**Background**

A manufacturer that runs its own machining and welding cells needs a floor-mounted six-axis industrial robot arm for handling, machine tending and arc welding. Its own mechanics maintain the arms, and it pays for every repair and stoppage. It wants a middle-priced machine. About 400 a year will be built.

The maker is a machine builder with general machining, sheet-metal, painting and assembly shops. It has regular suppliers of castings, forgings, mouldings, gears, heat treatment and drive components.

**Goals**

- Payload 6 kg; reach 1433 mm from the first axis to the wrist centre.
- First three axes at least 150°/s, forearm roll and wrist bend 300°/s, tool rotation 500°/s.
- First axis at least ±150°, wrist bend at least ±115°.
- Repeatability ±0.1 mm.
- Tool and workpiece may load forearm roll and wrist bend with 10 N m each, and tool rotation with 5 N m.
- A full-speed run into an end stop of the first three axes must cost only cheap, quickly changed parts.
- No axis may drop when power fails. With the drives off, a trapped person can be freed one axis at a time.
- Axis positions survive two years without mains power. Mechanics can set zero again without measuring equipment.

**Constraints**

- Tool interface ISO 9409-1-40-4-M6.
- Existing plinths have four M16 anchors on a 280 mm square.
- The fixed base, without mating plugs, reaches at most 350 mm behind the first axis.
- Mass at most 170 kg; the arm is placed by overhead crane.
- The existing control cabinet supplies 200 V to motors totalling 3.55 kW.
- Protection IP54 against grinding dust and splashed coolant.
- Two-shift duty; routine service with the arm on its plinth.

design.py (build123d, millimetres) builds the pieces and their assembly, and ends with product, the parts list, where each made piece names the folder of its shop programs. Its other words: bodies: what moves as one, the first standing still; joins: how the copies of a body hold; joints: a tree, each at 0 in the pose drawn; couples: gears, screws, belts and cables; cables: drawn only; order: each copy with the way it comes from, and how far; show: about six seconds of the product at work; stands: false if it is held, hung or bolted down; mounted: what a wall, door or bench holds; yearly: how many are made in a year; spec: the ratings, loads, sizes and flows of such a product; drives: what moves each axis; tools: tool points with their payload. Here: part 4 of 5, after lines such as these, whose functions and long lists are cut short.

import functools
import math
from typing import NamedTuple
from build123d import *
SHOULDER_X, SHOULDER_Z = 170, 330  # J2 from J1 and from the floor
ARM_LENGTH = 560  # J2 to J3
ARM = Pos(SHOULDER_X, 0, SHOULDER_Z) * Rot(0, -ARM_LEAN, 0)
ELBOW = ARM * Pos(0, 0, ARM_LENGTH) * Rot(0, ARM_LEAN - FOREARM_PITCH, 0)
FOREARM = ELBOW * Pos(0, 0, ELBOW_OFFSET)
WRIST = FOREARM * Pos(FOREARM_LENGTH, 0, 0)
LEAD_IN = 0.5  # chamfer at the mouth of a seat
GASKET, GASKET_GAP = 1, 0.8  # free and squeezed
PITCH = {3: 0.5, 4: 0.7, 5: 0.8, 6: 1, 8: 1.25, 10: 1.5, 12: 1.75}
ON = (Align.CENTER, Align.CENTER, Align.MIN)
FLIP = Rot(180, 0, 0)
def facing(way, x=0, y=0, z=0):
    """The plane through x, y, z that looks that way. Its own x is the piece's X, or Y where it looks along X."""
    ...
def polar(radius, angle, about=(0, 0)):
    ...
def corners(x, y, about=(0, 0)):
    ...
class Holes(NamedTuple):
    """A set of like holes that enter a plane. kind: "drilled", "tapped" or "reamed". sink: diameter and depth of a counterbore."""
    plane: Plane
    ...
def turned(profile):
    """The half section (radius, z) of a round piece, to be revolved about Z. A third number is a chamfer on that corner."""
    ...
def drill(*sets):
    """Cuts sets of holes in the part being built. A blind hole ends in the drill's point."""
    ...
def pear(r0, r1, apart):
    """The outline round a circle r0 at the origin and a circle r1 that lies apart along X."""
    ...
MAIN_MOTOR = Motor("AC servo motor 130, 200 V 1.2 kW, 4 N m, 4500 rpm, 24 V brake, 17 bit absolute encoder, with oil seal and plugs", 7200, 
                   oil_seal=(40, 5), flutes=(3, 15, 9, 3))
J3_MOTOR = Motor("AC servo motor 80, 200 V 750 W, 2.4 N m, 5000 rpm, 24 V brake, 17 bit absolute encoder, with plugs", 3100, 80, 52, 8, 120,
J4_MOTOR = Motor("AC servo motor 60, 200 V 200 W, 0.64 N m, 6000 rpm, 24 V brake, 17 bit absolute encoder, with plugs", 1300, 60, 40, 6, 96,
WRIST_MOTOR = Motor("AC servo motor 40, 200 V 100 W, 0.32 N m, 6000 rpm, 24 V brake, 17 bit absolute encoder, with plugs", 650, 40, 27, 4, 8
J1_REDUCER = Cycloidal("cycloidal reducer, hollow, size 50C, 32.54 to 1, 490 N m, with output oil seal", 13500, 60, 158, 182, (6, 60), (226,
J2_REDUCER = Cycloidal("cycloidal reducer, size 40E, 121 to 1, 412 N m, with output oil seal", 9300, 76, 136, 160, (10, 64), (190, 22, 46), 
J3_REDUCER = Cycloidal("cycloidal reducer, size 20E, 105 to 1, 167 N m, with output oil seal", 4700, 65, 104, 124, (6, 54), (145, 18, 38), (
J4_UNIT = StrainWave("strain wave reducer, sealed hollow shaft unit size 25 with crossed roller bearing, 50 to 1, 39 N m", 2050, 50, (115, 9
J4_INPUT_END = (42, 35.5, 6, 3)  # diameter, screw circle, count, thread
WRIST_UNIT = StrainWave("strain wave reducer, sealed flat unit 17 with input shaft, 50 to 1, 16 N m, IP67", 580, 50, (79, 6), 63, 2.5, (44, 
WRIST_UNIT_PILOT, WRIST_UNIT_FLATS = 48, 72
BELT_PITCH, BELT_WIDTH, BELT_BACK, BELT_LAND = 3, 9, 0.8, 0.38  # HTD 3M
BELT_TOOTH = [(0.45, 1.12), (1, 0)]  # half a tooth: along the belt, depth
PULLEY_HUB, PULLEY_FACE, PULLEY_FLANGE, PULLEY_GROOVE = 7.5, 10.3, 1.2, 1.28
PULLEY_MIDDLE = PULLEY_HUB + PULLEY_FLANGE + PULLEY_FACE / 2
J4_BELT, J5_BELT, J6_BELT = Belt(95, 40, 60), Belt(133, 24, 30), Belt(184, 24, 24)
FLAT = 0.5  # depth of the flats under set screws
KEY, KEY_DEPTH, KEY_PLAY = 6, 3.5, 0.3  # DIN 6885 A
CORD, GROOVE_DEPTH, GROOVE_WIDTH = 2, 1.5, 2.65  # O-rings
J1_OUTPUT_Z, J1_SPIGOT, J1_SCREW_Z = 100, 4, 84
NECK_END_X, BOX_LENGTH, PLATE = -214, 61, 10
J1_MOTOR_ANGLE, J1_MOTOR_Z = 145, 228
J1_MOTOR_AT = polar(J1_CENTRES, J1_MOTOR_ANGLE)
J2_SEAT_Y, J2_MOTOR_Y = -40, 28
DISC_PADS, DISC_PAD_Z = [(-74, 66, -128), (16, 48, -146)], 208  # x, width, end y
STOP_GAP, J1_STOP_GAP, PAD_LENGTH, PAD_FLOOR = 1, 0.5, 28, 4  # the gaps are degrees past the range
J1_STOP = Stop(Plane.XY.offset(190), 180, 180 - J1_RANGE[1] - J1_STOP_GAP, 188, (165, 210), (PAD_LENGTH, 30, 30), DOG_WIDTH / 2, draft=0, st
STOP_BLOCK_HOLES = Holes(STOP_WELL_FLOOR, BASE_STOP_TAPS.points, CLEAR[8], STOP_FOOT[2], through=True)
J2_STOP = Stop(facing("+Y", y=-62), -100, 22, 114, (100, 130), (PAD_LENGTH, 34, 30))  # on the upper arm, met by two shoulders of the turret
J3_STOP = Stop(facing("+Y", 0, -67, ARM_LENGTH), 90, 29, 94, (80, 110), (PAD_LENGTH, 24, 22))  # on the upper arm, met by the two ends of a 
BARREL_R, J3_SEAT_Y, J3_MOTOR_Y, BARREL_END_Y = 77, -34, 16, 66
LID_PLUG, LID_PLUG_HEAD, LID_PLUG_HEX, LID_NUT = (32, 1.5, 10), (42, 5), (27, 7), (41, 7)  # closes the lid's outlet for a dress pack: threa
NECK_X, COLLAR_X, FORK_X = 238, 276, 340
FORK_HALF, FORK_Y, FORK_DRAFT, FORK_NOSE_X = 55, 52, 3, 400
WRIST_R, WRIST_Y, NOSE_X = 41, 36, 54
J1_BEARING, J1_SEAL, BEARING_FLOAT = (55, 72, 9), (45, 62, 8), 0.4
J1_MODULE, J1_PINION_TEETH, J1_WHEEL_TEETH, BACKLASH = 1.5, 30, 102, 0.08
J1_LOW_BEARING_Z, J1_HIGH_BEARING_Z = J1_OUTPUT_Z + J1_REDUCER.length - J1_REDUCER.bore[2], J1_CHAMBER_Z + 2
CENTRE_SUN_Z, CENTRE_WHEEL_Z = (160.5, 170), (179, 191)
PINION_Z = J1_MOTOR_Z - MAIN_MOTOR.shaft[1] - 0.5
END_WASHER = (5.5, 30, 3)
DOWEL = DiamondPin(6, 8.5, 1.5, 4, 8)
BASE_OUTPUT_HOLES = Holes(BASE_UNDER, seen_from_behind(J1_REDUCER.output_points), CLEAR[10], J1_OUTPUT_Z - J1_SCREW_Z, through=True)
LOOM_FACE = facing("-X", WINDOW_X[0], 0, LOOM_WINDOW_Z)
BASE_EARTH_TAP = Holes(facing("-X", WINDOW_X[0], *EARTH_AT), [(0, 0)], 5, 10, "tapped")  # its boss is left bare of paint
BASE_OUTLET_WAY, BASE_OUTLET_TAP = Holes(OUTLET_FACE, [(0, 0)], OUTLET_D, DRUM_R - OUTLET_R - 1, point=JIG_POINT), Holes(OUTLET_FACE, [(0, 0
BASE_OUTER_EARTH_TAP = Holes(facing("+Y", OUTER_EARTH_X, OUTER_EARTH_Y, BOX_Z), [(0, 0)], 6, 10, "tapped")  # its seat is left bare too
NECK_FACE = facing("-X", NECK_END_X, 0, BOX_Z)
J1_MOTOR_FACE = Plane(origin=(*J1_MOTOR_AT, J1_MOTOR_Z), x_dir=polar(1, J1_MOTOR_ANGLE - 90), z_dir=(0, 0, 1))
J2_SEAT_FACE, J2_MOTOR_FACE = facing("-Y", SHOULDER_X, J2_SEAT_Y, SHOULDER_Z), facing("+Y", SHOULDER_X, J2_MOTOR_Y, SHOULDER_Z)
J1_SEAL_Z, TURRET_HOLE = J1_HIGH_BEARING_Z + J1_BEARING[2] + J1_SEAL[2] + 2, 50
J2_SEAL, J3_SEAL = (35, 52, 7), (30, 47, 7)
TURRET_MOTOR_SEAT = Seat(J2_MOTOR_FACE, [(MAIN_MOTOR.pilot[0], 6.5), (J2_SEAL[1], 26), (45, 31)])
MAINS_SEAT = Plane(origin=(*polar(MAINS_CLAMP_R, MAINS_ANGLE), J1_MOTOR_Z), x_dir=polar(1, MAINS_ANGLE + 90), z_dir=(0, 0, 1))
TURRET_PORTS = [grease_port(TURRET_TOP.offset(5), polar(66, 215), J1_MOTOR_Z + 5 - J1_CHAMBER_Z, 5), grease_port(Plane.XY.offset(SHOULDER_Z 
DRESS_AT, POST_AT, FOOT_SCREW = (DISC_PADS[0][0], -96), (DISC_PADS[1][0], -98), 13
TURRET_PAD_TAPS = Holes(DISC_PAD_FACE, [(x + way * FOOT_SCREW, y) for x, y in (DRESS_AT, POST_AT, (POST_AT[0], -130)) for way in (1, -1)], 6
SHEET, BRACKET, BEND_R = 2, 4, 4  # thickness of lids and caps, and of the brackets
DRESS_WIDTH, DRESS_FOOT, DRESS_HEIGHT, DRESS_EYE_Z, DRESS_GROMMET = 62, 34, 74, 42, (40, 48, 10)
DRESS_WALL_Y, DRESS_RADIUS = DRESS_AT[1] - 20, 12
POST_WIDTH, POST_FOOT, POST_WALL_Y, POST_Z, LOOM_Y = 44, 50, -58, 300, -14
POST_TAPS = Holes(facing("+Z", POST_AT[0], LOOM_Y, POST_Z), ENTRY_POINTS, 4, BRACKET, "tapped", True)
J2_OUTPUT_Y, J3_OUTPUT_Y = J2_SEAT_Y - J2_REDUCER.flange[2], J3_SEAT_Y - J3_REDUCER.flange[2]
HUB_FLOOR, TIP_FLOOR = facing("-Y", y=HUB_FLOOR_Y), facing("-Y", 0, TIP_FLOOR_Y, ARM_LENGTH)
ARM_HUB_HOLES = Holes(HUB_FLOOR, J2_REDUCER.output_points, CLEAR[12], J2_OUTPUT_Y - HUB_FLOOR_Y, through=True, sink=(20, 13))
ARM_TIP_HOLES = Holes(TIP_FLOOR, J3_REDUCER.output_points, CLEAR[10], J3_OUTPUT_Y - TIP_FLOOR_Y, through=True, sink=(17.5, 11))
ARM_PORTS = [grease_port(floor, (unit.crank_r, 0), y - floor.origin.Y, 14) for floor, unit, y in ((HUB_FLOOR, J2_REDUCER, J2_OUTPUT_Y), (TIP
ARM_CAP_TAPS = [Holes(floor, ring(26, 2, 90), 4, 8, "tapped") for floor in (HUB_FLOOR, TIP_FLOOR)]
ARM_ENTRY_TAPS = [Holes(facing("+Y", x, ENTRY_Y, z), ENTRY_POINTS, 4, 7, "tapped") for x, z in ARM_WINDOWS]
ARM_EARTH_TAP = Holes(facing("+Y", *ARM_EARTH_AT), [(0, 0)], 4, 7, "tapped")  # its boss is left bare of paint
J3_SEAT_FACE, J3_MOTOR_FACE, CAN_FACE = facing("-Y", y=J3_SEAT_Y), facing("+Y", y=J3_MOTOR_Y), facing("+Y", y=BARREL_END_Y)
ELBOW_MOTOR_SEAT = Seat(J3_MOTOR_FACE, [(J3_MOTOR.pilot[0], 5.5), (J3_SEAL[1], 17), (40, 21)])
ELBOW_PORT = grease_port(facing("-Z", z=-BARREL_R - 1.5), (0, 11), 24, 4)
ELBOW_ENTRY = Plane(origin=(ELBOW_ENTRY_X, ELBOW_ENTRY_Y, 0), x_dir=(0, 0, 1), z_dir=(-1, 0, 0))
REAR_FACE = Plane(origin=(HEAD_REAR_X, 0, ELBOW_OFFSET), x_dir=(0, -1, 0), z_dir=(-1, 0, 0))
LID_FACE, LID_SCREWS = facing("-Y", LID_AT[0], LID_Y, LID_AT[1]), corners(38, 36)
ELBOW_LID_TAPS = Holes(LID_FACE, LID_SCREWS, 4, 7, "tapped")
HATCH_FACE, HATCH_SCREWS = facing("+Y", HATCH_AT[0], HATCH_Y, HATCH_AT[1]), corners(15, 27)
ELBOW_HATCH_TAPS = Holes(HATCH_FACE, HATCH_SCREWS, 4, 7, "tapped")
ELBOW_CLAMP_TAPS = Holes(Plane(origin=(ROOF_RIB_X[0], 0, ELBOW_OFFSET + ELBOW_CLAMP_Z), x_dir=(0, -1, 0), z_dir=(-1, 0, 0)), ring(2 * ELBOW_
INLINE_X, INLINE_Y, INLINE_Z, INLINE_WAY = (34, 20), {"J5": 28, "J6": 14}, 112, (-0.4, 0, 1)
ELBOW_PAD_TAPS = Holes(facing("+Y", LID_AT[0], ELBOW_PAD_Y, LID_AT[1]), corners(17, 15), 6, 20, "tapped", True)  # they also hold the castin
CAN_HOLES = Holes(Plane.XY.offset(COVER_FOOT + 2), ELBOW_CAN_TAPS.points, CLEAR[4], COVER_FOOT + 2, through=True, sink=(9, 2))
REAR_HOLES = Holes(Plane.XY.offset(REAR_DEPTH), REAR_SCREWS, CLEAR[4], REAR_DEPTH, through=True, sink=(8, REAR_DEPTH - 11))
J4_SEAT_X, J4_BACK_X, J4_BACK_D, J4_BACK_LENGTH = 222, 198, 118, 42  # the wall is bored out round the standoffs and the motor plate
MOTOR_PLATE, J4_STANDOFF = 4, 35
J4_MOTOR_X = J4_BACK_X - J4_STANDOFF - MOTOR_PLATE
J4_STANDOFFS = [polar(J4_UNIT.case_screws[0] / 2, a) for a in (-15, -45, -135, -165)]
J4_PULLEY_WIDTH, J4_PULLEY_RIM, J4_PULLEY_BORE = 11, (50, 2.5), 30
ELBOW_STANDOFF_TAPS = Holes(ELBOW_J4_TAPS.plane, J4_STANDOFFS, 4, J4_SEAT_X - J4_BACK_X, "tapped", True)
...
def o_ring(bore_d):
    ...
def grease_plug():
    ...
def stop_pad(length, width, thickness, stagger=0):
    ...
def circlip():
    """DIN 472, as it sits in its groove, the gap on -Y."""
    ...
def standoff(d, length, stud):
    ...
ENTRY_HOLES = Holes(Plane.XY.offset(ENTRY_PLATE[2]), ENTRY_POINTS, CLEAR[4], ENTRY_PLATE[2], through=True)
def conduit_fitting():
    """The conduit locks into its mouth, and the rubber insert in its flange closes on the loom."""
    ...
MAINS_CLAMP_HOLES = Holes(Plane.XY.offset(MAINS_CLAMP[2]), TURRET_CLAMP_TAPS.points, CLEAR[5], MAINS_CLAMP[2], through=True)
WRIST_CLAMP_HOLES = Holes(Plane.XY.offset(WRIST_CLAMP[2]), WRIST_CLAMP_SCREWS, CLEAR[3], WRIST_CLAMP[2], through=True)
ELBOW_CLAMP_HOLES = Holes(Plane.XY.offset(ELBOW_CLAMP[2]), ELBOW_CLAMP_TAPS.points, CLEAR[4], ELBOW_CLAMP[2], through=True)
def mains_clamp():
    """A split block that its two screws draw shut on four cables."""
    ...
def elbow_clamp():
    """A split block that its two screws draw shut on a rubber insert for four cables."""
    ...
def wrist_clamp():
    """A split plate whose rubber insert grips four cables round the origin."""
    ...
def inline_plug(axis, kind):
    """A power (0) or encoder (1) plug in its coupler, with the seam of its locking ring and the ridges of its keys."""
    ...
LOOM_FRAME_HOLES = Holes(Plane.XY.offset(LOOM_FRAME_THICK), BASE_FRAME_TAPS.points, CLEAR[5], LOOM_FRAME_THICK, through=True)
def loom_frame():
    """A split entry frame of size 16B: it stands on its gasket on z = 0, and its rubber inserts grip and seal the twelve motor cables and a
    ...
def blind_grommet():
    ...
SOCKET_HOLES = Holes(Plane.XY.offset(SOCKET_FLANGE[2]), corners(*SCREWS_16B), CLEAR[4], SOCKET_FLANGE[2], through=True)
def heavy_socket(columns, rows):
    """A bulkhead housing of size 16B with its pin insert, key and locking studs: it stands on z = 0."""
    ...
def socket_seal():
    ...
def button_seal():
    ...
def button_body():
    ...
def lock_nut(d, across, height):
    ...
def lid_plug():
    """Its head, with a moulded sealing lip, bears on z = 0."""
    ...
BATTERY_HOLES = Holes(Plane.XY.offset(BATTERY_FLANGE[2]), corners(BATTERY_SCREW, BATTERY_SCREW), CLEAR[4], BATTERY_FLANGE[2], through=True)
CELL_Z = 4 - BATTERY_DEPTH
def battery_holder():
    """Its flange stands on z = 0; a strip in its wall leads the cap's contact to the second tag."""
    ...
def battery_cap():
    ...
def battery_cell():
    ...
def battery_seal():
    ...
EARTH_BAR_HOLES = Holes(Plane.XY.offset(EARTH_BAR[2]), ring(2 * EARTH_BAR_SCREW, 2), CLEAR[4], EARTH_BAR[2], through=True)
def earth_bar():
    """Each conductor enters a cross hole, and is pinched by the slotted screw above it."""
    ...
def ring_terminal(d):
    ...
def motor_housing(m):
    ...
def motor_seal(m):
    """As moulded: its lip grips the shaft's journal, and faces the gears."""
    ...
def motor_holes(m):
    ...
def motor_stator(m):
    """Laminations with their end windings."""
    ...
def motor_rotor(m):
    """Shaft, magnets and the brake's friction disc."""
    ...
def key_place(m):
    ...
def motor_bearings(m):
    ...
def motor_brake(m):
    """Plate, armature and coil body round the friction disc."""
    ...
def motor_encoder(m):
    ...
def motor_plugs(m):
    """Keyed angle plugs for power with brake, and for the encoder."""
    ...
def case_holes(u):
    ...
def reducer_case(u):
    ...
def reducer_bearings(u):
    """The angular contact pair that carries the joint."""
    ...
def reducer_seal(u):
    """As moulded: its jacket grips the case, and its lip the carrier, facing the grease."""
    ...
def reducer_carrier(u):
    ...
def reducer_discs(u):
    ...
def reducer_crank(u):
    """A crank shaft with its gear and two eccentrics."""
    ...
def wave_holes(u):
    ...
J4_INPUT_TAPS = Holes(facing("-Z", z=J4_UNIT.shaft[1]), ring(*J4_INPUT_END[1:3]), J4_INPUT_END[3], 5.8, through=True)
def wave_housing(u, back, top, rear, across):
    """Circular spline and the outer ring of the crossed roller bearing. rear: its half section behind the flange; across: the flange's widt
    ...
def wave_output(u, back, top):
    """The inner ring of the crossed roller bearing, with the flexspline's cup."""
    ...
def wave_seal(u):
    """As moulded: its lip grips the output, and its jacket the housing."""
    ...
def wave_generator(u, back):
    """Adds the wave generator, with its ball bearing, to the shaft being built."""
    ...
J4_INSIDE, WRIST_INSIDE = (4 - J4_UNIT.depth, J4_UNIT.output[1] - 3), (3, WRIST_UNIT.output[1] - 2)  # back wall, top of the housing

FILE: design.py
def j4_unit_housing():
    u = J4_UNIT
    return wave_housing(u, *J4_INSIDE, [(u.shaft[0] / 2 + 0.05, -u.depth), (u.body / 2, -u.depth, 0.8), (u.body / 2, 0)], u.flange[0] + 1)


def j4_unit_input():
    u, (d, end, hole) = J4_UNIT, J4_UNIT.shaft
    with BuildPart() as shaft:
        revolve(turned([(hole / 2, end), (J4_INPUT_END[0] / 2, end, 0.3), (J4_INPUT_END[0] / 2, -u.depth - 0.05), (d / 2, -u.depth - 0.05), (d / 2, u.output[1] - 0.5, 0.5), (hole / 2, u.output[1] - 0.5)]), Axis.Z)
        wave_generator(u, J4_INSIDE[0])
        drill(J4_INPUT_TAPS)
    return shaft.part


@functools.cache
def wrist_unit_housing():
    u, pilot = WRIST_UNIT, WRIST_UNIT_PILOT / 2
    return wave_housing(u, *WRIST_INSIDE, [(u.shaft[0] / 2 + 0.05, 0), (pilot - 6, 0), (pilot - 6, -u.depth), (pilot, -u.depth, 0.3), (pilot, 0)], WRIST_UNIT_FLATS)


@functools.cache
def wrist_unit_input():
    d, end, _ = WRIST_UNIT.shaft
    with BuildPart() as shaft:
        revolve(turned([(0, end), (d / 2, end, LEAD_IN), (d / 2, WRIST_INSIDE[0] + 9), (0, WRIST_INSIDE[0] + 9)]), Axis.Z)
        wave_generator(WRIST_UNIT, WRIST_INSIDE[0])
        for angle in (0, -90):
            flat(d, angle, end / 2 - 1.5, -end)
    return shaft.part


# ---------------------------------------------------------------- belts, pulleys and mitre gears
PULLEY_SIZES = {24: (8, 16, 26), 30: (8, 20, 32), 40: (14, 26, 42)}  # teeth: bore, hub, flange


def set_screw_places(shaft_d, z, angles=(0,)):
    """Where set screws M4 x 5 stand on the flats of a shaft along Z."""
    return [Rot(0, 0, angle) * facing("+X", shaft_d / 2 - FLAT + 5, 0, z).location for angle in angles]


@functools.cache
def pulley(teeth):
    hole, hub, flange = PULLEY_SIZES[teeth]
    r, low, high = teeth * BELT_PITCH / (2 * math.pi) - BELT_LAND, PULLEY_HUB + PULLEY_FLANGE, PULLEY_HUB + PULLEY_FLANGE + PULLEY_FACE
    with BuildPart() as wheel:
        with BuildSketch(Plane.XY.offset(low)):
            Circle(r)
            with PolarLocations(r - PULLEY_GROOVE, teeth):
                Polygon((0, 0.55), (0, -0.55), (PULLEY_GROOVE + 0.3, -1.2), (PULLEY_GROOVE + 0.3, 1.2), align=None, mode=Mode.SUBTRACT)
        extrude(amount=PULLEY_FACE)
        revolve(turned([(0, 0), (hub / 2, 0), (hub / 2, PULLEY_HUB), (flange / 2, PULLEY_HUB), (flange / 2, low), (0, low)]), Axis.Z)
        revolve(hoop(0, flange / 2, high, high + PULLEY_FLANGE), Axis.Z)
        Hole(hole / 2)
        with Locations([Rot(0, 0, angle) * facing("+X", z=PULLEY_HUB / 2).location for angle in (0, 90)]):
            Cylinder(2, hub, align=ON, mode=Mode.SUBTRACT)
    return wheel.part


def belt(spec):
    """It lies round its driver at the origin and the driven pulley on +X, its width about z = 0."""
    (r0, r1), a, apart = spec.radii, spec.slant, spec.centres
    run, wrap = apart * math.cos(a), r1 * (math.pi - 2 * a)

    def point(s, out):  # s along the pitch line, clockwise from the driver's top
        if s < run:
            return (r0 + out) * math.sin(a) + s * math.cos(a), (r0 + out) * math.cos(a) - s * math.sin(a)
        if s < run + wrap:
            return polar(r1 + out, math.degrees(math.pi / 2 - a - (s - run) / r1), (apart, 0))
        if s < 2 * run + wrap:
            x, y = point(2 * run + wrap - s - 1e-9, out)
            return x, -y
        return polar(r0 + out, math.degrees(a - math.pi / 2 - (s - 2 * run - wrap) / r0))

    tooth = [(-u, depth) for u, depth in BELT_TOOTH[::-1]] + BELT_TOOTH
    inside = [point((k + 0.5) * BELT_PITCH + u, -BELT_LAND - depth) for k in range(spec.teeth) for u, depth in tooth]
    with BuildPart() as loop:
        extrude(Pos(0, 0, -BELT_WIDTH / 2) * Face(pear(r0 + BELT_BACK, r1 + BELT_BACK, apart).outer_wire(), [Wire.make_polygon(inside)]), amount=BELT_WIDTH, dir=(0, 0, 1))
    return loop.part


@functools.cache
def mitre_gear():
    """The apex of its pitch cone is its origin, and a gap lies on +X."""
    r, tip = MITRE_MODULE * MITRE_TEETH / 2, MITRE_MODULE * MITRE_TEETH / 2 + 0.4
    flank = [(0.5, -1.2), (0.83, 0), (1.5, 1.3)]  # half a gap: across, above the pitch cone
    section = [Vector(r + h * math.sqrt(0.5), u, r - h * math.sqrt(0.5)) for u, h in flank + [(-u, h) for u, h in flank[::-1]]]
    gap = Solid.make_loft([Wire.make_polygon([p * size for p in section]) for size in (0.55, 1.15)], ruled=True)
    with BuildPart() as gear:
        revolve(turned([(SHAFT_D / 2, MITRE_FRONT), (MITRE_HUB / 2, MITRE_FRONT), (tip, r - 1), (tip, r - 0.4), (r - 1.4, r + 1.4), (MITRE_HUB / 2, r + 1.4), (MITRE_HUB / 2, MITRE_BACK, 0.5), (SHAFT_D / 2, MITRE_BACK)]), Axis.Z)
        add([Rot(0, 0, k * 360 / MITRE_TEETH) * gap for k in range(MITRE_TEETH)], mode=Mode.SUBTRACT)
        with Locations(facing("+X", z=MITRE_SCREW_Z)):
            Cylinder(2, MITRE_HUB, align=ON, mode=Mode.SUBTRACT)
    return gear.part


# ================================================================ where things stand
WORLD = Location()


def at(frame, way, x=0, y=0, z=0):
    return frame * facing(way, x, y, z).location


def lift(z):
    return Pos(0, 0, z)


def turn(angle):
    return Rot(0, 0, angle)


def meshed(angle, teeth, other):
    """How far a gear is turned that stands at that angle from an unturned one."""
    return angle + 180 + 180 / teeth + angle * other / teeth


def crank_places(unit, frame):
    return [frame * Pos(polar(unit.crank_r, a)) * turn(meshed(a, unit.planet, unit.sun)) for a in unit.crank_angles]


def on_radius(radius, angle, z=0):
    """A place whose X points away from the axis."""
    return Rot(0, 0, angle) * Pos(radius, 0, z)


def on(frames, holes, up=0):
    """The places of the screws in a set of holes, on each of these frames."""
    return [frame * place for frame in (frames if isinstance(frames, list) else [frames]) for place in holes.places(up)]


BOX = NECK_FACE.offset(GASKET_GAP).location
PANEL = BOX * lift(BOX_LENGTH + GASKET_GAP)
SOCKET_PLACES = [PANEL * Pos(x, y, PLATE + GASKET_GAP) for x, y in SOCKETS]
BUTTON = PANEL * Pos(*BUTTON_AT, PLATE + GASKET_GAP)
BOARD, BATTERY = PANEL * Pos(*BOARD_AT, -BOARD_STANDOFF) * FLIP, PANEL * Pos(*BATTERY_AT, PLATE + GASKET_GAP)
BOARD_POSTS = [PANEL * Pos(x, y) * FLIP for x, y in corners(*BOARD_SCREW, BOARD_AT)]
EARTH, OUTER_EARTH = BASE_EARTH_TAP.places()[0], BASE_OUTER_EARTH_TAP.places()[0]
BAR, BAR_POSTS, ARM_EARTH = PANEL * Pos(*EARTH_BAR_AT, -EARTH_BAR_POST[0]) * FLIP, on(PANEL, PLATE_EARTH_TAPS), on(ARM, ARM_EARTH_TAP)[0] * turn(90)
DRESS, POST = Pos(DRESS_AT[0], DRESS_WALL_Y, DISC_PAD_Z), Pos(POST_AT[0], POST_WALL_Y, DISC_PAD_Z)
ENTRIES = [POST_TAPS.plane.location, *[ARM * taps.plane.location for taps in ARM_ENTRY_TAPS], ELBOW * ELBOW_ENTRY.location]
J1_PADS, J2_PADS, J3_PADS = ([frame * taps.plane.location for taps in stop.taps] for frame, stop in ((WORLD, J1_STOP), (ARM, J2_STOP), (ARM, J3_STOP)))
ELBOW_CLAMP_AT, FORK_CLAMP_AT = ELBOW * ELBOW_CLAMP_TAPS.plane.location, FOREARM * FORK_CLAMP_TAPS.plane.location
INLINE_PLUGS = {(axis, kind): ELBOW * Plane(origin=(x, y, INLINE_Z), x_dir=Vector(0, 1, 0).cross(Vector(INLINE_WAY)), z_dir=INLINE_WAY).location for axis, y in INLINE_Y.items() for kind, x in enumerate(INLINE_X)}
PORTS = [place for port in TURRET_PORTS for place in port.places()] + [place for port in ARM_PORTS for place in on(ARM, port)] + on(ELBOW, ELBOW_PORT)

J1_CARRIER = J1_CASE = lift(J1_OUTPUT_Z)
J2_CARRIER, J2_CASE = at(ARM, "+Y", y=J2_OUTPUT_Y), at(WORLD, "+Y", SHOULDER_X, J2_OUTPUT_Y, SHOULDER_Z)
J3_CARRIER, J3_CASE = at(ARM, "+Y", 0, J3_OUTPUT_Y, ARM_LENGTH), at(ELBOW, "+Y", y=J3_OUTPUT_Y)
J1_CRANKS, J2_CRANKS, J3_CRANKS = crank_places(J1_REDUCER, J1_CARRIER), crank_places(J2_REDUCER, J2_CARRIER), crank_places(J3_REDUCER, J3_CARRIER)
J1_BEARINGS = [lift(J1_LOW_BEARING_Z), lift(J1_HIGH_BEARING_Z)]
DOWELS = [frame * on_radius(*unit.dowel) for frame, unit in ((J1_CARRIER, J1_REDUCER), (J2_CARRIER, J2_REDUCER), (J3_CARRIER, J3_REDUCER))]

MAIN_MOTORS = [J1_MOTOR_FACE.location, J2_MOTOR_FACE.location * turn(180)]
MAIN_ROTORS = [Pos(*J1_MOTOR_AT, J1_MOTOR_Z) * turn(meshed(J1_MOTOR_ANGLE, J1_PINION_TEETH, J1_WHEEL_TEETH)), at(ARM, "+Y", y=J2_MOTOR_Y)]
PINION, J2_GEAR, J3_GEAR = MAIN_ROTORS[0] * lift(PINION_Z - J1_MOTOR_Z), J2_CARRIER * lift(1), J3_CARRIER * lift(1)
J3_MOTOR_AT, J3_ROTOR = ELBOW * J3_MOTOR_FACE.location * turn(180), at(ARM, "+Y", 0, J3_MOTOR_Y, ARM_LENGTH)

J4_AT, J4_PLATE = at(FOREARM, "+X", J4_SEAT_X), at(FOREARM, "+X", J4_MOTOR_X)
J4_MOTOR_AT = J4_PLATE * Pos(0, -J4_BELT.centres) * turn(90) * FLIP
J4_PULLEYS = J4_MOTOR_AT * FLIP * lift(J4_MOTOR.shaft[1] - PULLEY_HUB - PULLEY_FACE - 2 * PULLEY_FLANGE + 0.2)
J4_DRIVER, J4_ROTOR = J4_PULLEYS * turn(J4_BELT.phases[0]), J4_MOTOR_AT * turn(-J4_BELT.phases[0])
J4_INPUT = J4_AT * turn(90 + J4_BELT.phases[1])
J4_DRIVEN = J4_INPUT * lift(J4_UNIT.shaft[1] - J4_PULLEY_WIDTH)
J4_POSTS = on(ELBOW, ELBOW_STANDOFF_TAPS._replace(plane=head_plane(J4_BACK_X)))
NECK = at(FOREARM, "+X")
CAN, REAR, LID, HATCH = (ELBOW * face.location for face in (CAN_FACE, REAR_FACE, LID_FACE, HATCH_FACE))

WRIST_BELTS, PULLEY_Y = (J5_BELT, J6_BELT), FORK_Y + SHIM[2]
WRIST_DRIVES = [at(FOREARM, way, x) for way, x in zip(SIDES, WRIST_MOTOR_X)]
WRIST_PLATES = [drive * lift(WRIST_MOTOR_Y) for drive in WRIST_DRIVES]
WRIST_MOTORS = [plate * turn(-90) * FLIP for plate in WRIST_PLATES]
WRIST_DRIVERS = [drive * lift(PULLEY_Y) * turn(spec.phases[0]) for drive, spec in zip(WRIST_DRIVES, WRIST_BELTS)]
WRIST_DRIVEN = [drive * Pos(spec.centres, 0, PULLEY_Y) * turn(spec.phases[1]) for drive, spec in zip(WRIST_DRIVES, WRIST_BELTS)]
WRIST_ROTORS = [driver * lift(WRIST_MOTOR_Y - PULLEY_Y) * FLIP for driver in WRIST_DRIVERS]
CROSS = WRIST_DRIVEN[1] * lift(-PULLEY_Y)
BEVEL = at(WRIST, "+X") * turn(PORT_ANGLE + 180 / MITRE_TEETH - J6_BELT.phases[1])
WRIST_UNITS = [at(WRIST, "-Y", y=FORK_Y), at(WRIST, "+X", NOSE_X) * turn(90)]
WRIST_INPUTS = [WRIST_DRIVEN[0] * lift(FORK_Y - PULLEY_Y) * FLIP, BEVEL * lift(NOSE_X)]
SLEEVE = at(WRIST, "+Y", y=-FORK_Y)
CROSS_BEARINGS, SHIMS = [SLEEVE, SLEEVE * lift(SLEEVE_LENGTH - CROSS_BEARING[2])], [SLEEVE * lift(-SHIM[2]), SLEEVE * lift(SLEEVE_LENGTH), BEVEL * lift(MITRE_BACK)]
SUPPORT, BEVEL_BEARING = SLEEVE * lift(SLEEVE_LENGTH - SUPPORT_BEARING[2]), BEVEL * lift(PINION_BEARING_X)
HUB = WRIST_UNITS[1] * lift(WRIST_UNIT.output[1])
TOOL = HUB * lift(HUB_HEIGHT)
FOREARM_DOWELS = [NECK * on_radius(*NECK_DOWEL_AT, FORK_X)] + [place * on_radius(*unit.dowel, unit.output[1]) * FLIP for place, unit in ((J4_AT, J4_UNIT), (WRIST_UNITS[0], WRIST_UNIT))]
HUB_DOWEL = HUB * Pos(*polar(*WRIST_UNIT.dowel), -NECK_DOWEL.height)
FORK_SIDE_PLACES = [FOREARM * side.location for side in FORK_SIDES]
COVERS = [side * lift(GASKET_GAP) for side in FORK_SIDE_PLACES]

J4_SLOTS = [J4_PLATE * Pos(point) * FLIP for point in J4_STANDOFFS]
WRIST_SLOTS = [place for taps in FORK_PLATE_TAPS for place in on(FOREARM, taps, MOTOR_PLATE)]
CAP, SEMS, BUTTON_HEAD, GRUB = "ISO4762", "ISO10644", "ISO7380", "ISO4026"


def pulley_screws(place, teeth):
    return [place * spot for spot in set_screw_places(PULLEY_SIZES[teeth][0], PULLEY_HUB / 2, (0, 90))]


# Cap screws are class 12.9. Every screw and set screw goes in with threadlocker, which also seals those that are plugs; machined faces
# that have no gasket or O-ring get flange sealant. Neither film is drawn, nor is the grease
SCREWS = {  # standard, thread, length, body, places
    "Box screw": (CAP, 6, 60, "base", on(BOX, BOX_HOLES)),
    "Plate screw": (BUTTON_HEAD, 5, 20, "base", on(PANEL, PLATE_HOLES)),
    "Socket screw": (CAP, 4, 10, "base", on(SOCKET_PLACES, SOCKET_HOLES)),
    "Board screw": (CAP, 3, 6, "base", [post * lift(BOARD_STANDOFF + BOARD_SIZE[2]) for post in BOARD_POSTS]),
    "Battery screw": (CAP, 4, 10, "base", on(BATTERY, BATTERY_HOLES)),
    "Loom frame screw": (CAP, 5, 25, "base", on(LOOM_FACE.location, LOOM_FRAME_HOLES)),
    "Earth screw": (CAP, 5, 8, "base", BASE_EARTH_TAP.places(TERMINAL[1])),
    "Plate earth screw": (CAP, 4, 16, "base", on(BAR, EARTH_BAR_HOLES)),
    "Outer earth screw": (CAP, 6, 10, "base", [OUTER_EARTH * lift(EARTH_WASHER[2])]),
    "Outlet plug": (GRUB, 12, 10, "base", BASE_OUTLET_TAP.places(-1)),
    "J1 output screw": (CAP, 10, 30, "base", BASE_OUTPUT_HOLES.places()),
    "J1 tube screw": (CAP, 5, 12, "base", J1_TUBE_HOLES.places()),
    "Stop block screw": (CAP, 8, 25, "base", STOP_BLOCK_HOLES.places()),
    "J1 pad screw": (BUTTON_HEAD, 5, 10, "base", [taps.places(PAD_FLOOR)[0] for taps in J1_STOP.taps]),
    "J1 case screw": (CAP, 10, 40, "turret", on(J1_CASE, case_holes(J1_REDUCER))),
    "J1 motor screw": (CAP, 8, 25, "turret", on(MAIN_MOTORS[0], motor_holes(MAIN_MOTOR))),
    "J2 motor screw": (CAP, 8, 25, "turret", on(MAIN_MOTORS[1], motor_holes(MAIN_MOTOR))),
    "J2 case screw": (CAP, 8, 40, "turret", on(J2_CASE, case_holes(J2_REDUCER))),
    "Liner screw": (CAP, 3, 10, "turret", LINER_HOLES.places()),
    "Mains clamp screw": (CAP, 5, 55, "turret", on(MAINS_SEAT.location, MAINS_CLAMP_HOLES)),
    "Bracket screw": (CAP, 6, 12, "turret", TURRET_PAD_TAPS.places(BRACKET)[:4]),
    "Post entry screw": (CAP, 4, 10, "turret", on(ENTRIES[0], ENTRY_HOLES)),
    "J1 pinion screw": (CAP, 5, 16, "J1 rotor", [PINION * FLIP * lift(END_WASHER[2])]),
    "J2 gear screw": (CAP, 5, 70, "J2 rotor", [J2_GEAR * FLIP * lift(BONDED_SEAL[2])]),
    "J3 gear screw": (CAP, 5, 60, "J3 rotor", [J3_GEAR * FLIP * lift(BONDED_SEAL[2])]),
    "J2 output screw": (CAP, 12, 40, "upper arm", on(ARM, ARM_HUB_HOLES)),
    "J3 output screw": (CAP, 10, 40, "upper arm", on(ARM, ARM_TIP_HOLES)),
    "Arm pad screw": (BUTTON_HEAD, 5, 10, "upper arm", [place * lift(PAD_FLOOR) for place in J2_PADS + J3_PADS]),
    "Arm earth screw": (CAP, 4, 6, "upper arm", [ARM_EARTH * lift(TERMINAL[1])]),
    "Cap screw": (BUTTON_HEAD, 4, 8, "upper arm", [place for taps in ARM_CAP_TAPS for place in on(ARM, taps, SHEET)]),
    "Arm entry screw": (CAP, 4, 12, "upper arm", on(ENTRIES[1:3], ENTRY_HOLES)),
    "J3 case screw": (CAP, 6, 30, "elbow", on(J3_CASE, case_holes(J3_REDUCER))),
    "J3 motor screw": (CAP, 6, 20, "elbow", on(J3_MOTOR_AT, motor_holes(J3_MOTOR))),
    "Elbow entry screw": (CAP, 4, 12, "elbow", on(ENTRIES[3], ENTRY_HOLES)),
    "Motor cover screw": (CAP, 4, 16, "elbow", on(CAN, CAN_HOLES, GASKET_GAP)),
    "Rear cover screw": (CAP, 4, 20, "elbow", on(REAR, REAR_HOLES, GASKET_GAP)),
    "Pad plug": (GRUB, 6, 6, "elbow", on(ELBOW, ELBOW_PAD_TAPS)),
    "Lid screw": (BUTTON_HEAD, 4, 8, "elbow", on(ELBOW, ELBOW_LID_TAPS, GASKET_GAP + SHEET)),
    "Hatch screw": (BUTTON_HEAD, 4, 8, "elbow", on(ELBOW, ELBOW_HATCH_TAPS, GASKET_GAP + SHEET)),
    "Elbow clamp screw": (CAP, 4, 30, "elbow", on(ELBOW_CLAMP_AT, ELBOW_CLAMP_HOLES)),
    "J4 case screw": (CAP, 4, 20, "elbow", on(J4_AT, wave_holes(J4_UNIT))),
    "J4 motor screw": (CAP, 4, 10, "elbow", on(J4_MOTOR_AT, motor_holes(J4_MOTOR))),
    "J4 plate screw": (SEMS, 4, 12, "elbow", J4_SLOTS),
    "J4 driver set screw": (GRUB, 4, 5, "J4 rotor", pulley_screws(J4_DRIVER, J4_BELT.driver)),
    "J4 pulley screw": (CAP, 3, 16, "J4 input", on(J4_DRIVEN, J4_PULLEY_HOLES)),
    "Neck screw": (CAP, 4, 16, "forearm", [NECK * place for place in NECK_OUTPUT_HOLES.exits()]),
    "J4 tube screw": (CAP, 3, 12, "forearm", on(NECK, J4_TUBE_HOLES)),
    "Fork screw": (CAP, 6, 25, "forearm", [FOREARM * place for place in FORK_NECK_HOLES.exits()]),
    "Access plug": (GRUB, 12, 10, "forearm", on(FOREARM, FORK_ACCESS_TAPS, -4)),
    "Fork clamp screw": (CAP, 3, 12, "forearm", on(FORK_CLAMP_AT, WRIST_CLAMP_HOLES)),
    "J5 case screw": (CAP, 4, 12, "forearm", [WRIST_UNITS[0] * place for place in wave_holes(WRIST_UNIT).exits()]),
    "Sleeve screw": (CAP, 4, 12, "forearm", on(SLEEVE, SLEEVE_HOLES)),
    "J5 motor screw": (CAP, 4, 8, "forearm", on(WRIST_MOTORS[0], motor_holes(WRIST_MOTOR))),
    "J6 motor screw": (CAP, 4, 8, "forearm", on(WRIST_MOTORS[1], motor_holes(WRIST_MOTOR))),
    "Wrist plate screw": (SEMS, 4, 12, "forearm", WRIST_SLOTS),
    "Side cover screw": (CAP, 4, 20, "forearm", on(COVERS, SIDE_HOLES)),
    "J5 driver set screw": (GRUB, 4, 5, "J5 rotor", pulley_screws(WRIST_DRIVERS[0], J5_BELT.driver)),
    "J6 driver set screw": (GRUB, 4, 5, "J6 rotor", pulley_screws(WRIST_DRIVERS[1], J6_BELT.driver)),
    "J5 pulley set screw": (GRUB, 4, 5, "J5 input", pulley_screws(WRIST_DRIVEN[0], J5_BELT.driven)),

    "J6 pulley set screw": (GRUB, 4, 5, "cross shaft", pulley_screws(WRIST_DRIVEN[1], J6_BELT.driven)),
    "Cross gear set screw": (GRUB, 4, 5, "cross shaft", [CROSS * place for place in set_screw_places(SHAFT_D, MITRE_SCREW_Z)]),
    "Pinion set screw": (GRUB, 4, 5, "J6 input", [BEVEL * place for z in (MITRE_SCREW_Z, PINION_SCREW_X) for place in set_screw_places(SHAFT_D, z)]),
    "Wrist plug": (GRUB, 6, 6, "wrist", [place for port in WRIST_PORTS for place in on(WRIST, port, -3)]),
    "J5 output screw": (CAP, 5, 12, "wrist", [WRIST * place for place in WRIST_OUTPUT_HOLES.exits()]),
    "J6 case screw": (CAP, 4, 14, "wrist", on(WRIST_UNITS[1], wave_holes(WRIST_UNIT))),
    "Hub screw": (BUTTON_HEAD, 5, 10, "flange", on(HUB, HUB_HOLES)),
    "Flange screw": (CAP, 3, 10, "flange", on(TOOL, TOOL_HOLES)),
}


def screws(name):
    standard, d, length, _, places = SCREWS[name]
    return [place * screw(standard, d, length) for place in places]


if __name__ == "__main__":
    box_gasket, side_gasket, side_cover, wrist_plate = make_box_gasket(), make_side_gasket(), make_side_cover(), make_wrist_motor_plate()
    wrist_output = wave_output(WRIST_UNIT, *WRIST_INSIDE)
    assembly = Compound(children=[
        WORLD * make_base(),  # Base-1
        LOOM_FACE.location * loom_frame(),  # Loom entry frame-1
        BOX * make_connector_box(),  # Connector box-1
        NECK_FACE.location * box_gasket,  # Box gasket-1
        BOX * lift(BOX_LENGTH) * box_gasket,  # Box gasket-2
        PANEL * make_connector_plate(),  # Connector plate-1
        SOCKET_PLACES[0] * heavy_socket(10, 4),  # Power socket-1
        SOCKET_PLACES[1] * heavy_socket(12, 6),  # Signal socket-1
        BUTTON * button_body(),  # Brake button-1
        BUTTON * lift(-PLATE - GASKET_GAP) * lock_nut(BUTTON_D, *BUTTON_NUT),  # Brake button nut-1
        BUTTON * lift(-GASKET_GAP) * button_seal(),  # Brake button seal-1
        *[place * lift(-GASKET_GAP) * socket_seal() for place in SOCKET_PLACES],  # Socket seal
        *[place * standoff(3, BOARD_STANDOFF, BOARD_STUD) for place in BOARD_POSTS],  # Board standoff
        BOARD * make_battery_board(),  # Battery board-1
        BATTERY * battery_holder(),  # Battery holder-1
        BATTERY * lift(-GASKET_GAP) * battery_seal(),  # Battery holder seal-1
        BATTERY * lift(CELL_Z) * battery_cell(),  # Battery cell-1
        BATTERY * battery_cap(),  # Battery cap-1
        EARTH * ring_terminal(5),  # Earth terminal-1
        ARM_EARTH * ring_terminal(4),  # Bonding terminal-1
        *[place * standoff(4, *EARTH_BAR_POST) for place in BAR_POSTS],  # Earth bar post
        BAR * earth_bar(),  # Earth bar-1
        OUTER_EARTH * plain_ring(*EARTH_WASHER),  # Earth washer-1
        WORLD * make_j1_stop_block(),  # J1 stop block-1
        *[place * stop_pad(*J1_STOP.pad, J1_STOP.stagger) for place in J1_PADS],  # J1 stop pad
        *[place * stop_pad(*J2_STOP.pad) for place in J2_PADS],  # J2 stop pad
        *[place * stop_pad(*J3_STOP.pad) for place in J3_PADS],  # J3 stop pad
        *[place * grease_plug() for place in PORTS],  # Grease plug
        *[place * conduit_fitting() for place in ENTRIES],  # Conduit fitting
        MAINS_SEAT.location * mains_clamp(),  # Mains clamp-1
        ELBOW_CLAMP_AT * elbow_clamp(),  # Elbow cable clamp-1
        FORK_CLAMP_AT * wrist_clamp(),  # Wrist cable clamp-1
        INLINE_PLUGS["J5", 0] * inline_plug("J5", 0),  # J5 power plug-1
        INLINE_PLUGS["J5", 1] * inline_plug("J5", 1),  # J5 encoder plug-1
        INLINE_PLUGS["J6", 0] * inline_plug("J6", 0),  # J6 power plug-1
        INLINE_PLUGS["J6", 1] * inline_plug("J6", 1),  # J6 encoder plug-1
        *[place * diamond_pin(*DOWEL) for place in DOWELS],  # Carrier dowel

        J1_CASE * reducer_case(J1_REDUCER),  # J1 reducer case-1
        J1_CASE * reducer_bearings(J1_REDUCER),  # J1 reducer main bearings-1
        J1_CASE * lift(J1_REDUCER.case[0]) * reducer_seal(J1_REDUCER),  # J1 reducer seal-1
        J1_CARRIER * reducer_carrier(J1_REDUCER),  # J1 reducer carrier-1
        J1_CARRIER * reducer_discs(J1_REDUCER),  # J1 reducer cycloid discs-1
        *[place * reducer_crank(J1_REDUCER) for place in J1_CRANKS],  # J1 reducer crank
        J1_CARRIER * lift(J1_REDUCER.seals[0][1]) * o_ring(J1_REDUCER.carrier),  # J1 carrier O-ring-1
        J1_CASE * lift(J1_REDUCER.seals[1][1]) * o_ring(J1_REDUCER.pilot),  # J1 case O-ring-1
        WORLD * make_j1_guard_tube(),  # J1 guard tube-1
        lift(J1_TUBE_SEAL[1]) * o_ring(J1_TUBE_SEAL[0]),  # J1 tube O-ring-1
        WORLD * make_j1_liner(),  # J1 liner-1
        WORLD * make_centre_gear(),  # Centre gear-1
        lift(CENTRE_WHEEL_Z[0]) * make_centre_wheel(),  # Centre wheel-1
        *[place * inner_ring(*J1_BEARING, balls=True) for place in J1_BEARINGS],  # Centre bearing inner ring
        *[place * outer_ring(*J1_BEARING, balls=True) for place in J1_BEARINGS],  # Centre bearing outer ring
        lift(J1_SEAL_Z) * FLIP * lip_seal(*J1_SEAL),  # J1 shaft seal-1
        WORLD * make_turret(),  # Turret-1
        DRESS * make_dress_bracket(),  # Dress bracket-1
        at(DRESS, "+Y", 0, BRACKET / 2, DRESS_EYE_Z) * blind_grommet(),  # Blind grommet-1
        POST * make_loom_post(),  # Loom post-1
        *[place * motor_housing(MAIN_MOTOR) for place in MAIN_MOTORS],  # Main motor housing
        *[place * motor_stator(MAIN_MOTOR) for place in MAIN_MOTORS],  # Main motor stator
        *[place * motor_bearings(MAIN_MOTOR) for place in MAIN_MOTORS],  # Main motor bearings
        *[place * motor_brake(MAIN_MOTOR) for place in MAIN_MOTORS],  # Main motor brake
        *[place * motor_encoder(MAIN_MOTOR) for place in MAIN_MOTORS],  # Main motor encoder
        *[place * motor_plugs(MAIN_MOTOR) for place in MAIN_MOTORS],  # Main motor plugs
        *[place * lift(MAIN_MOTOR.oil_seal[1] - MAIN_MOTOR.pilot[1]) * FLIP * motor_seal(MAIN_MOTOR) for place in MAIN_MOTORS],  # Main motor seal
        *[place * motor_rotor(MAIN_MOTOR) for place in MAIN_ROTORS],  # Main motor rotor
        *[place * lift(MAIN_MOTOR.seal_z) * o_ring(MAIN_MOTOR.pilot[0]) for place in MAIN_MOTORS],  # Main motor O-ring
        *[place * key_place(MAIN_MOTOR) * parallel_key(MAIN_MOTOR.key) for place in MAIN_ROTORS],  # Main motor key
        PINION * make_j1_pinion(),  # J1 pinion-1
        PINION * FLIP * plain_ring(*END_WASHER),  # End washer-1

        J2_CASE * reducer_case(J2_REDUCER),  # J2 reducer case-1
        J2_CASE * reducer_bearings(J2_REDUCER),  # J2 reducer main bearings-1
        J2_CASE * lift(J2_REDUCER.case[0]) * reducer_seal(J2_REDUCER),  # J2 reducer seal-1
        J2_CARRIER * reducer_carrier(J2_REDUCER),  # J2 reducer carrier-1
        J2_CARRIER * reducer_discs(J2_REDUCER),  # J2 reducer cycloid discs-1
        *[place * reducer_crank(J2_REDUCER) for place in J2_CRANKS],  # J2 reducer crank
        J2_CARRIER * lift(J2_REDUCER.seals[0][1]) * o_ring(J2_REDUCER.carrier),  # J2 carrier O-ring-1
        J2_CASE * lift(J2_REDUCER.seals[1][1]) * o_ring(J2_REDUCER.pilot),  # J2 case O-ring-1
        J2_GEAR * make_j2_input_gear(),  # J2 input gear-1
        *[place * FLIP * plain_ring(*BONDED_SEAL) for place in (J2_GEAR, J3_GEAR)],  # Gear screw seal
        MAIN_MOTORS[1] * lift(J2_SEAL[2] - TURRET_MOTOR_SEAT.steps[1][1]) * FLIP * lip_seal(*J2_SEAL),  # J2 shaft seal-1
        ARM * make_upper_arm(),  # Upper arm-1
        ARM * HUB_FLOOR.location * make_shoulder_cap(),  # Shoulder cap-1
        ARM * TIP_FLOOR.location * make_elbow_cap(),  # Elbow cap-1

        J3_CASE * reducer_case(J3_REDUCER),  # J3 reducer case-1
        J3_CASE * reducer_bearings(J3_REDUCER),  # J3 reducer main bearings-1
        J3_CASE * lift(J3_REDUCER.case[0]) * reducer_seal(J3_REDUCER),  # J3 reducer seal-1
        J3_CARRIER * reducer_carrier(J3_REDUCER),  # J3 reducer carrier-1
        J3_CARRIER * reducer_discs(J3_REDUCER),  # J3 reducer cycloid discs-1
        *[place * reducer_crank(J3_REDUCER) for place in J3_CRANKS],  # J3 reducer crank
        J3_CARRIER * lift(J3_REDUCER.seals[0][1]) * o_ring(J3_REDUCER.carrier),  # J3 carrier O-ring-1
        J3_CASE * lift(J3_REDUCER.seals[1][1]) * o_ring(J3_REDUCER.pilot),  # J3 case O-ring-1
        J3_GEAR * make_j3_input_gear(),  # J3 input gear-1
        J3_MOTOR_AT * lift(J3_SEAL[2] - ELBOW_MOTOR_SEAT.steps[1][1]) * FLIP * lip_seal(*J3_SEAL),  # J3 shaft seal-1
        J3_MOTOR_AT * motor_housing(J3_MOTOR),  # J3 motor housing-1
        J3_MOTOR_AT * motor_stator(J3_MOTOR),  # J3 motor stator-1
        J3_MOTOR_AT * motor_bearings(J3_MOTOR),  # J3 motor bearings-1
        J3_MOTOR_AT * motor_brake(J3_MOTOR),  # J3 motor brake-1
        J3_MOTOR_AT * motor_encoder(J3_MOTOR),  # J3 motor encoder-1
        J3_MOTOR_AT * motor_plugs(J3_MOTOR),  # J3 motor plugs-1
        J3_ROTOR * motor_rotor(J3_MOTOR),  # J3 motor rotor-1
        J3_MOTOR_AT * lift(J3_MOTOR.seal_z) * o_ring(J3_MOTOR.pilot[0]),  # J3 motor O-ring-1
        J3_ROTOR * key_place(J3_MOTOR) * parallel_key(J3_MOTOR.key),  # J3 motor key-1
        ELBOW * make_elbow_housing(),  # Elbow housing-1
        CAN * make_motor_cover_gasket(),  # Motor cover gasket-1
        CAN * lift(GASKET_GAP) * make_j3_motor_cover(),  # J3 motor cover-1
        REAR * make_rear_cover_gasket(),  # Rear cover gasket-1
        REAR * lift(GASKET_GAP) * make_elbow_rear_cover(),  # Elbow rear cover-1
        LID * make_lid_gasket(),  # Lid gasket-1
        LID * lift(GASKET_GAP) * make_elbow_lid(),  # Elbow lid-1
        LID * lift(GASKET_GAP + SHEET) * lid_plug(),  # Lid plug-1
        LID * lift(GASKET_GAP) * lock_nut(LID_PLUG[0], *LID_NUT),  # Lid plug nut-1
        HATCH * make_hatch_gasket(),  # Hatch gasket-1
        HATCH * lift(GASKET_GAP) * make_belt_hatch(),  # Belt hatch-1

        J4_AT * j4_unit_housing(),  # J4 reducer housing-1
        J4_AT * wave_output(J4_UNIT, *J4_INSIDE),  # J4 reducer output-1
        J4_AT * lift(J4_INSIDE[1]) * FLIP * wave_seal(J4_UNIT),  # J4 reducer seal-1
        J4_INPUT * j4_unit_input(),  # J4 reducer wave generator-1
        J4_DRIVEN * make_j4_pulley(),  # J4 pulley-1
        *[place * FLIP * standoff(4, J4_STANDOFF, 8) for place in J4_POSTS],  # J4 standoff
        J4_PLATE * make_j4_motor_plate(),  # J4 motor plate-1
        J4_MOTOR_AT * motor_housing(J4_MOTOR),  # J4 motor housing-1
        J4_MOTOR_AT * motor_stator(J4_MOTOR),  # J4 motor stator-1
        J4_MOTOR_AT * motor_bearings(J4_MOTOR),  # J4 motor bearings-1
        J4_MOTOR_AT * motor_brake(J4_MOTOR),  # J4 motor brake-1
        J4_MOTOR_AT * motor_encoder(J4_MOTOR),  # J4 motor encoder-1
        J4_MOTOR_AT * motor_plugs(J4_MOTOR),  # J4 motor plugs-1
        J4_ROTOR * motor_rotor(J4_MOTOR),  # J4 motor rotor-1
        J4_DRIVER * pulley(J4_BELT.driver),  # Pulley 40T-1
        J4_PULLEYS * lift(PULLEY_MIDDLE) * belt(J4_BELT),  # J4 belt-1
        NECK * make_forearm_neck(),  # Forearm neck-1
        NECK * make_j4_guard_tube(),  # J4 guard tube-1
        *[place * diamond_pin(*NECK_DOWEL) for place in FOREARM_DOWELS],  # Forearm dowel
        FOREARM * make_forearm_fork(),  # Forearm fork-1
        *[place * side_gasket for place in FORK_SIDE_PLACES],  # Side gasket
        *[place * side_cover for place in COVERS],  # Side cover

        *[place * wrist_plate for place in WRIST_PLATES],  # Wrist motor plate
        *[place * motor_housing(WRIST_MOTOR) for place in WRIST_MOTORS],  # Wrist motor housing
        *[place * motor_stator(WRIST_MOTOR) for place in WRIST_MOTORS],  # Wrist motor stator
        *[place * motor_bearings(WRIST_MOTOR) for place in WRIST_MOTORS],  # Wrist motor bearings
        *[place * motor_brake(WRIST_MOTOR) for place in WRIST_MOTORS],  # Wrist motor brake
        *[place * motor_encoder(WRIST_MOTOR) for place in WRIST_MOTORS],  # Wrist motor encoder
        *[place * motor_plugs(WRIST_MOTOR) for place in WRIST_MOTORS],  # Wrist motor plugs
        *[place * motor_rotor(WRIST_MOTOR) for place in WRIST_ROTORS],  # Wrist motor rotor
        *[place * pulley(J6_BELT.driver) for place in WRIST_DRIVERS + WRIST_DRIVEN[1:]],  # Pulley 24T
        WRIST_DRIVEN[0] * pulley(J5_BELT.driven),  # Pulley 30T-1
        WRIST_DRIVES[0] * lift(PULLEY_Y + PULLEY_MIDDLE) * belt(J5_BELT),  # J5 belt-1
        WRIST_DRIVES[1] * lift(PULLEY_Y + PULLEY_MIDDLE) * belt(J6_BELT),  # J6 belt-1
        *[place * wrist_unit_housing() for place in WRIST_UNITS],  # Wrist reducer housing
        *[place * wrist_output for place in WRIST_UNITS],  # Wrist reducer output
        *[place * lift(WRIST_INSIDE[1]) * FLIP * wave_seal(WRIST_UNIT) for place in WRIST_UNITS],  # Wrist reducer seal
        *[place * wrist_unit_input() for place in WRIST_INPUTS],  # Wrist reducer wave generator
        WRIST * make_wrist_housing(),  # Wrist housing-1
        SLEEVE * make_bearing_sleeve(),  # Bearing sleeve-1
        SUPPORT * inner_ring(*SUPPORT_BEARING, balls=True),  # Support bearing inner ring-1
        SUPPORT * outer_ring(*SUPPORT_BEARING, balls=True),  # Support bearing outer ring-1
        at(WRIST, "+Y", y=-WRIST_Y) * lip_seal(*SUPPORT_SEAL),  # Wrist shaft seal-1
        *[place * inner_ring(*CROSS_BEARING) for place in CROSS_BEARINGS],  # Cross bearing inner ring
        *[place * outer_ring(*CROSS_BEARING) for place in CROSS_BEARINGS],  # Cross bearing outer ring
        *[place * plain_ring(*SHIM) for place in SHIMS],  # Shim
        CROSS * make_cross_shaft(),  # Cross shaft-1
        *[place * mitre_gear() for place in (CROSS, BEVEL)],  # Mitre gear
        BEVEL * make_pinion_shaft(),  # Pinion shaft-1
        BEVEL_BEARING * inner_ring(*PINION_BEARING),  # Pinion bearing inner ring-1
        BEVEL_BEARING * outer_ring(*PINION_BEARING),  # Pinion bearing outer ring-1
        at(WRIST, "+X", CIRCLIP_X) * circlip(),  # Pinion circlip-1
        HUB * make_flange_hub(),  # Flange hub-1
        HUB_DOWEL * dowel(*FLANGE_DOWEL),  # Flange dowel-1
        TOOL * make_tool_flange(),  # Tool flange-1

        *screws("Box screw"),  # Box screw
        *screws("Plate screw"),  # Plate screw
        *screws("Socket screw"),  # Socket screw
        *screws("Board screw"),  # Board screw
        *screws("Battery screw"),  # Battery screw
        *screws("Loom frame screw"),  # Loom frame screw
        *screws("Earth screw"),  # Earth screw
        *screws("Plate earth screw"),  # Plate earth screw
        *screws("Outer earth screw"),  # Outer earth screw
        *screws("Outlet plug"),  # Outlet plug
        *screws("J1 output screw"),  # J1 output screw
        *screws("J1 tube screw"),  # J1 tube screw
        *screws("Stop block screw"),  # Stop block screw
        *screws("J1 pad screw"),  # J1 pad screw
        *screws("J1 case screw"),  # J1 case screw
        *screws("J1 motor screw"),  # J1 motor screw
        *screws("J2 motor screw"),  # J2 motor screw
        *screws("J2 case screw"),  # J2 case screw
        *screws("Liner screw"),  # Liner screw
        *screws("Mains clamp screw"),  # Mains clamp screw
        *screws("Bracket screw"),  # Bracket screw
        *screws("Post entry screw"),  # Post entry screw
        *screws("J1 pinion screw"),  # J1 pinion screw
        *screws("J2 gear screw"),  # J2 gear screw
        *screws("J3 gear screw"),  # J3 gear screw
        *screws("J2 output screw"),  # J2 output screw
        *screws("J3 output screw"),  # J3 output screw
        *screws("Arm pad screw"),  # Arm pad screw
        *screws("Arm earth screw"),  # Arm earth screw
        *screws("Cap screw"),  # Cap screw
        *screws("Arm entry screw"),  # Arm entry screw
        *screws("J3 case screw"),  # J3 case screw
        *screws("J3 motor screw"),  # J3 motor screw
        *screws("Elbow entry screw"),  # Elbow entry screw
        *screws("Motor cover screw"),  # Motor cover screw
        *screws("Rear cover screw"),  # Rear cover screw
        *screws("Pad plug"),  # Pad plug
        *screws("Lid screw"),  # Lid screw
        *screws("Hatch screw"),  # Hatch screw
        *screws("Elbow clamp screw"),  # Elbow clamp screw
        *screws("J4 case screw"),  # J4 case screw
        *screws("J4 motor screw"),  # J4 motor screw
        *screws("J4 plate screw"),  # J4 plate screw
        *screws("J4 driver set screw"),  # J4 driver set screw
        *screws("J4 pulley screw"),  # J4 pulley screw
        *screws("Neck screw"),  # Neck screw
        *screws("J4 tube screw"),  # J4 tube screw
        *screws("Fork screw"),  # Fork screw
        *screws("Access plug"),  # Access plug
        *screws("Fork clamp screw"),  # Fork clamp screw
        *screws("J5 case screw"),  # J5 case screw
        *screws("Sleeve screw"),  # Sleeve screw
        *screws("J5 motor screw"),  # J5 motor screw
        *screws("J6 motor screw"),  # J6 motor screw
        *screws("Wrist plate screw"),  # Wrist plate screw
        *screws("Side cover screw"),  # Side cover screw
        *screws("J5 driver set screw"),  # J5 driver set screw
        *screws("J6 driver set screw"),  # J6 driver set screw
        *screws("J5 pulley set screw"),  # J5 pulley set screw
        *screws("J6 pulley set screw"),  # J6 pulley set screw
        *screws("Cross gear set screw"),  # Cross gear set screw
        *screws("Pinion set screw"),  # Pinion set screw
        *screws("Wrist plug"),  # Wrist plug
        *screws("J5 output screw"),  # J5 output screw
        *screws("J6 case screw"),  # J6 case screw
        *screws("Hub screw"),  # Hub screw
        *screws("Flange screw"),  # Flange screw
    ])


# ================================================================ the product
WHITE, BLACK = "#f4f4f2 paint", "#2b2b2d paint"
PAINTED_HEADS = ("J2 case screw", "J3 case screw", "Bracket screw", "Cap screw", "Lid screw", "Hatch screw", "Motor cover screw", "Rear cover screw", "Side cover screw")
MOTOR_PARTS = {"housing": (0.26, "aluminium", BLACK), "stator": (0.34, "electrical steel", "copper"), "bearings": (0.04, "bearing steel", "bright steel"), "brake": (0.15, "steel", "grey steel"),
               "encoder": (0.014, "FR4", "green plastic"), "plugs": (0.006, "PA6", "black plastic"), "rotor": (0.19, "steel", "bright steel")}  # share of the mass, material, finish
MOTORS = {"J1": ("Main motor", 1, MAIN_MOTOR, MAIN_MOTORS[0]), "J2": ("Main motor", 2, MAIN_MOTOR, MAIN_MOTORS[1]), "J3": ("J3 motor", 1, J3_MOTOR, J3_MOTOR_AT),
          "J4": ("J4 motor", 1, J4_MOTOR, J4_MOTOR_AT), "J5": ("Wrist motor", 1, WRIST_MOTOR, WRIST_MOTORS[0]), "J6": ("Wrist motor", 2, WRIST_MOTOR, WRIST_MOTORS[1])}
REDUCERS = {"J1": (J1_REDUCER, J1_CRANKS, "base"), "J2": (J2_REDUCER, J2_CRANKS, "upper arm"), "J3": (J3_REDUCER, J3_CRANKS, "upper arm")}  # with the body of the carrier


def xyz(vector):
    return [round(v, 4) for v in vector]


def spot(place, *local):
    return xyz((place * Pos(*local) if local else place).position)


def way(place, local=(0, 0, 1)):
    return xyz((place * Pos(local)).position - place.position)


def copies(name, *numbers):
    return [f"{name}-{k}" for k in numbers or (1,)]


def ones(*names):
    return [f"{name}-1" for name in names]


def all_screws(name):
    return copies(name, *range(1, len(SCREWS[name][4]) + 1))


def motor(axis, rotor=False):
    """The copies of a motor's fixed parts, or of all its parts."""
    name, k, spec, _ = MOTORS[axis]
    return [f"{name} {part}-{k}" for part in ["seal"] * bool(spec.oil_seal) + list(MOTOR_PARTS) if rotor or part != "rotor"]


def rotor(axis):
    return motor(axis, True)[-1]


def cycloidal(axis):
    return ones(*[f"{axis} reducer {part}" for part in ("case", "main bearings", "seal", "carrier", "cycloid discs")]) + copies(f"{axis} reducer crank", *range(1, REDUCERS[axis][0].cranks + 1))


def wave_unit(name, k=1):
    return [f"{name} reducer {part}-{k}" for part in ("housing", "output", "wave generator", "seal")]


def bearing(name, k=1):
    return [f"{name} bearing {side} ring-{k}" for side in ("inner", "outer")]


def made(name, material, finish):
    return {name: {"folder": name.lower().replace(" ", "_"), "material": material, "finish": finish}}


def bought(name, what, material=None, finish=None, grams=None, threads=None, **more):
    entry = {"bought": what, "material": material, "finish": finish, "grams": grams and round(grams, 1), "threads": threads, **more}
    return {name: {key: value for key, value in entry.items() if value}}


def thread(d, start, end, male=False, pitch=None):
    return [{"male": male, "d": d, "pitch": pitch or PITCH[d], "from": list(start), "to": list(end)}]


def threads(*sets):
    return [t for holes in sets for place in holes.places() for t in thread(holes.d, spot(place), spot(place, 0, 0, -holes.depth))]


def radial_threads(hole, hub, z, angles):
    return [t for a in angles for t in thread(4, xyz((*polar(hub / 2, a), z)), xyz((*polar(hole / 2, a), z)))]


def o_ring_entry(name, d):
    return bought(f"{name} O-ring", f"ORING {d - 2 * GROOVE_DEPTH:g}x{CORD}")


def seal_entry(name, size):
    return bought(f"{name} shaft seal", "rotary shaft seal {} x {} x {}, type AS with dust lip, nbr".format(*size), "rubber", "black rubber", size[1] ** 2 * size[2] / 1100)

def standoff_entry(name, d, length, stud):
    return bought(name, f"male-female hexagon standoff M{d} x {length} + {stud}, {HEAD[d]} across flats, steel", "steel", "zinc steel", HEAD[d] ** 2 * length / 160,
                  thread(d, (0, 0, 0), (0, 0, -stud), True) + thread(d, (0, 0, length), (0, 0, length - 2 * d)))


PIECES = {}
for material, finish, names in (
        ("ductile iron", WHITE, ("Base", "Turret", "Upper arm")),
        ("aluminium A356", WHITE, ("Connector box", "Elbow housing", "J3 motor cover", "Elbow rear cover", "Forearm fork", "Side cover", "Wrist housing")),
        ("aluminium 6061-T6", WHITE, ("Connector plate", "Forearm neck", "Shoulder cap", "Elbow cap", "Elbow lid", "Belt hatch")),
        ("aluminium 6061-T6", "aluminium", ("J4 pulley",)),
        ("mild steel S235", WHITE, ("Dress bracket", "Loom post")),
        ("mild steel S235", "zinc steel", ("J4 motor plate", "Wrist motor plate")),
        ("case-hardening steel 16MnCr5", "bright steel", ("Centre gear", "Centre wheel", "J1 pinion", "J2 input gear", "J3 input gear")),
        ("steel C45", "bright steel", ("J1 guard tube", "Bearing sleeve", "Cross shaft", "Pinion shaft")),
        ("structural steel S355", "blackened steel", ("J1 stop block",)),
        ("stainless steel 303", "stainless steel", ("Flange hub", "Tool flange")),
        ("acetal (POM)", "white plastic", ("J1 liner", "J4 guard tube")),
        ("rubber NBR", "grey rubber", ("Box gasket", "Motor cover gasket", "Rear cover gasket", "Lid gasket", "Hatch gasket", "Side gasket")),
        ("FR4", "green plastic", ("Battery board",))):
    for name in names:
        PIECES |= made(name, material, finish)
for name, _, spec, _ in MOTORS.values():
    for part, (share, material, finish) in MOTOR_PARTS.items():
        end = threads(Holes(facing("-Z", z=-spec.shaft[1]), [(0, 0)], *END_THREAD)) if part == "rotor" and spec.key else None
        PIECES |= bought(f"{name} {part}", spec.name, material, finish, share * spec.grams, end)
    if spec.oil_seal:
        PIECES |= bought(f"{name} seal", spec.name, "rubber NBR", "black rubber", 7)
    if spec.key:
        PIECES |= o_ring_entry(name, spec.pilot[0]) | bought(f"{name} key", f"parallel key DIN6885 A {KEY} x {KEY} x {spec.key}, steel C45", "steel C45", "bright steel", spec.key * 0.27)
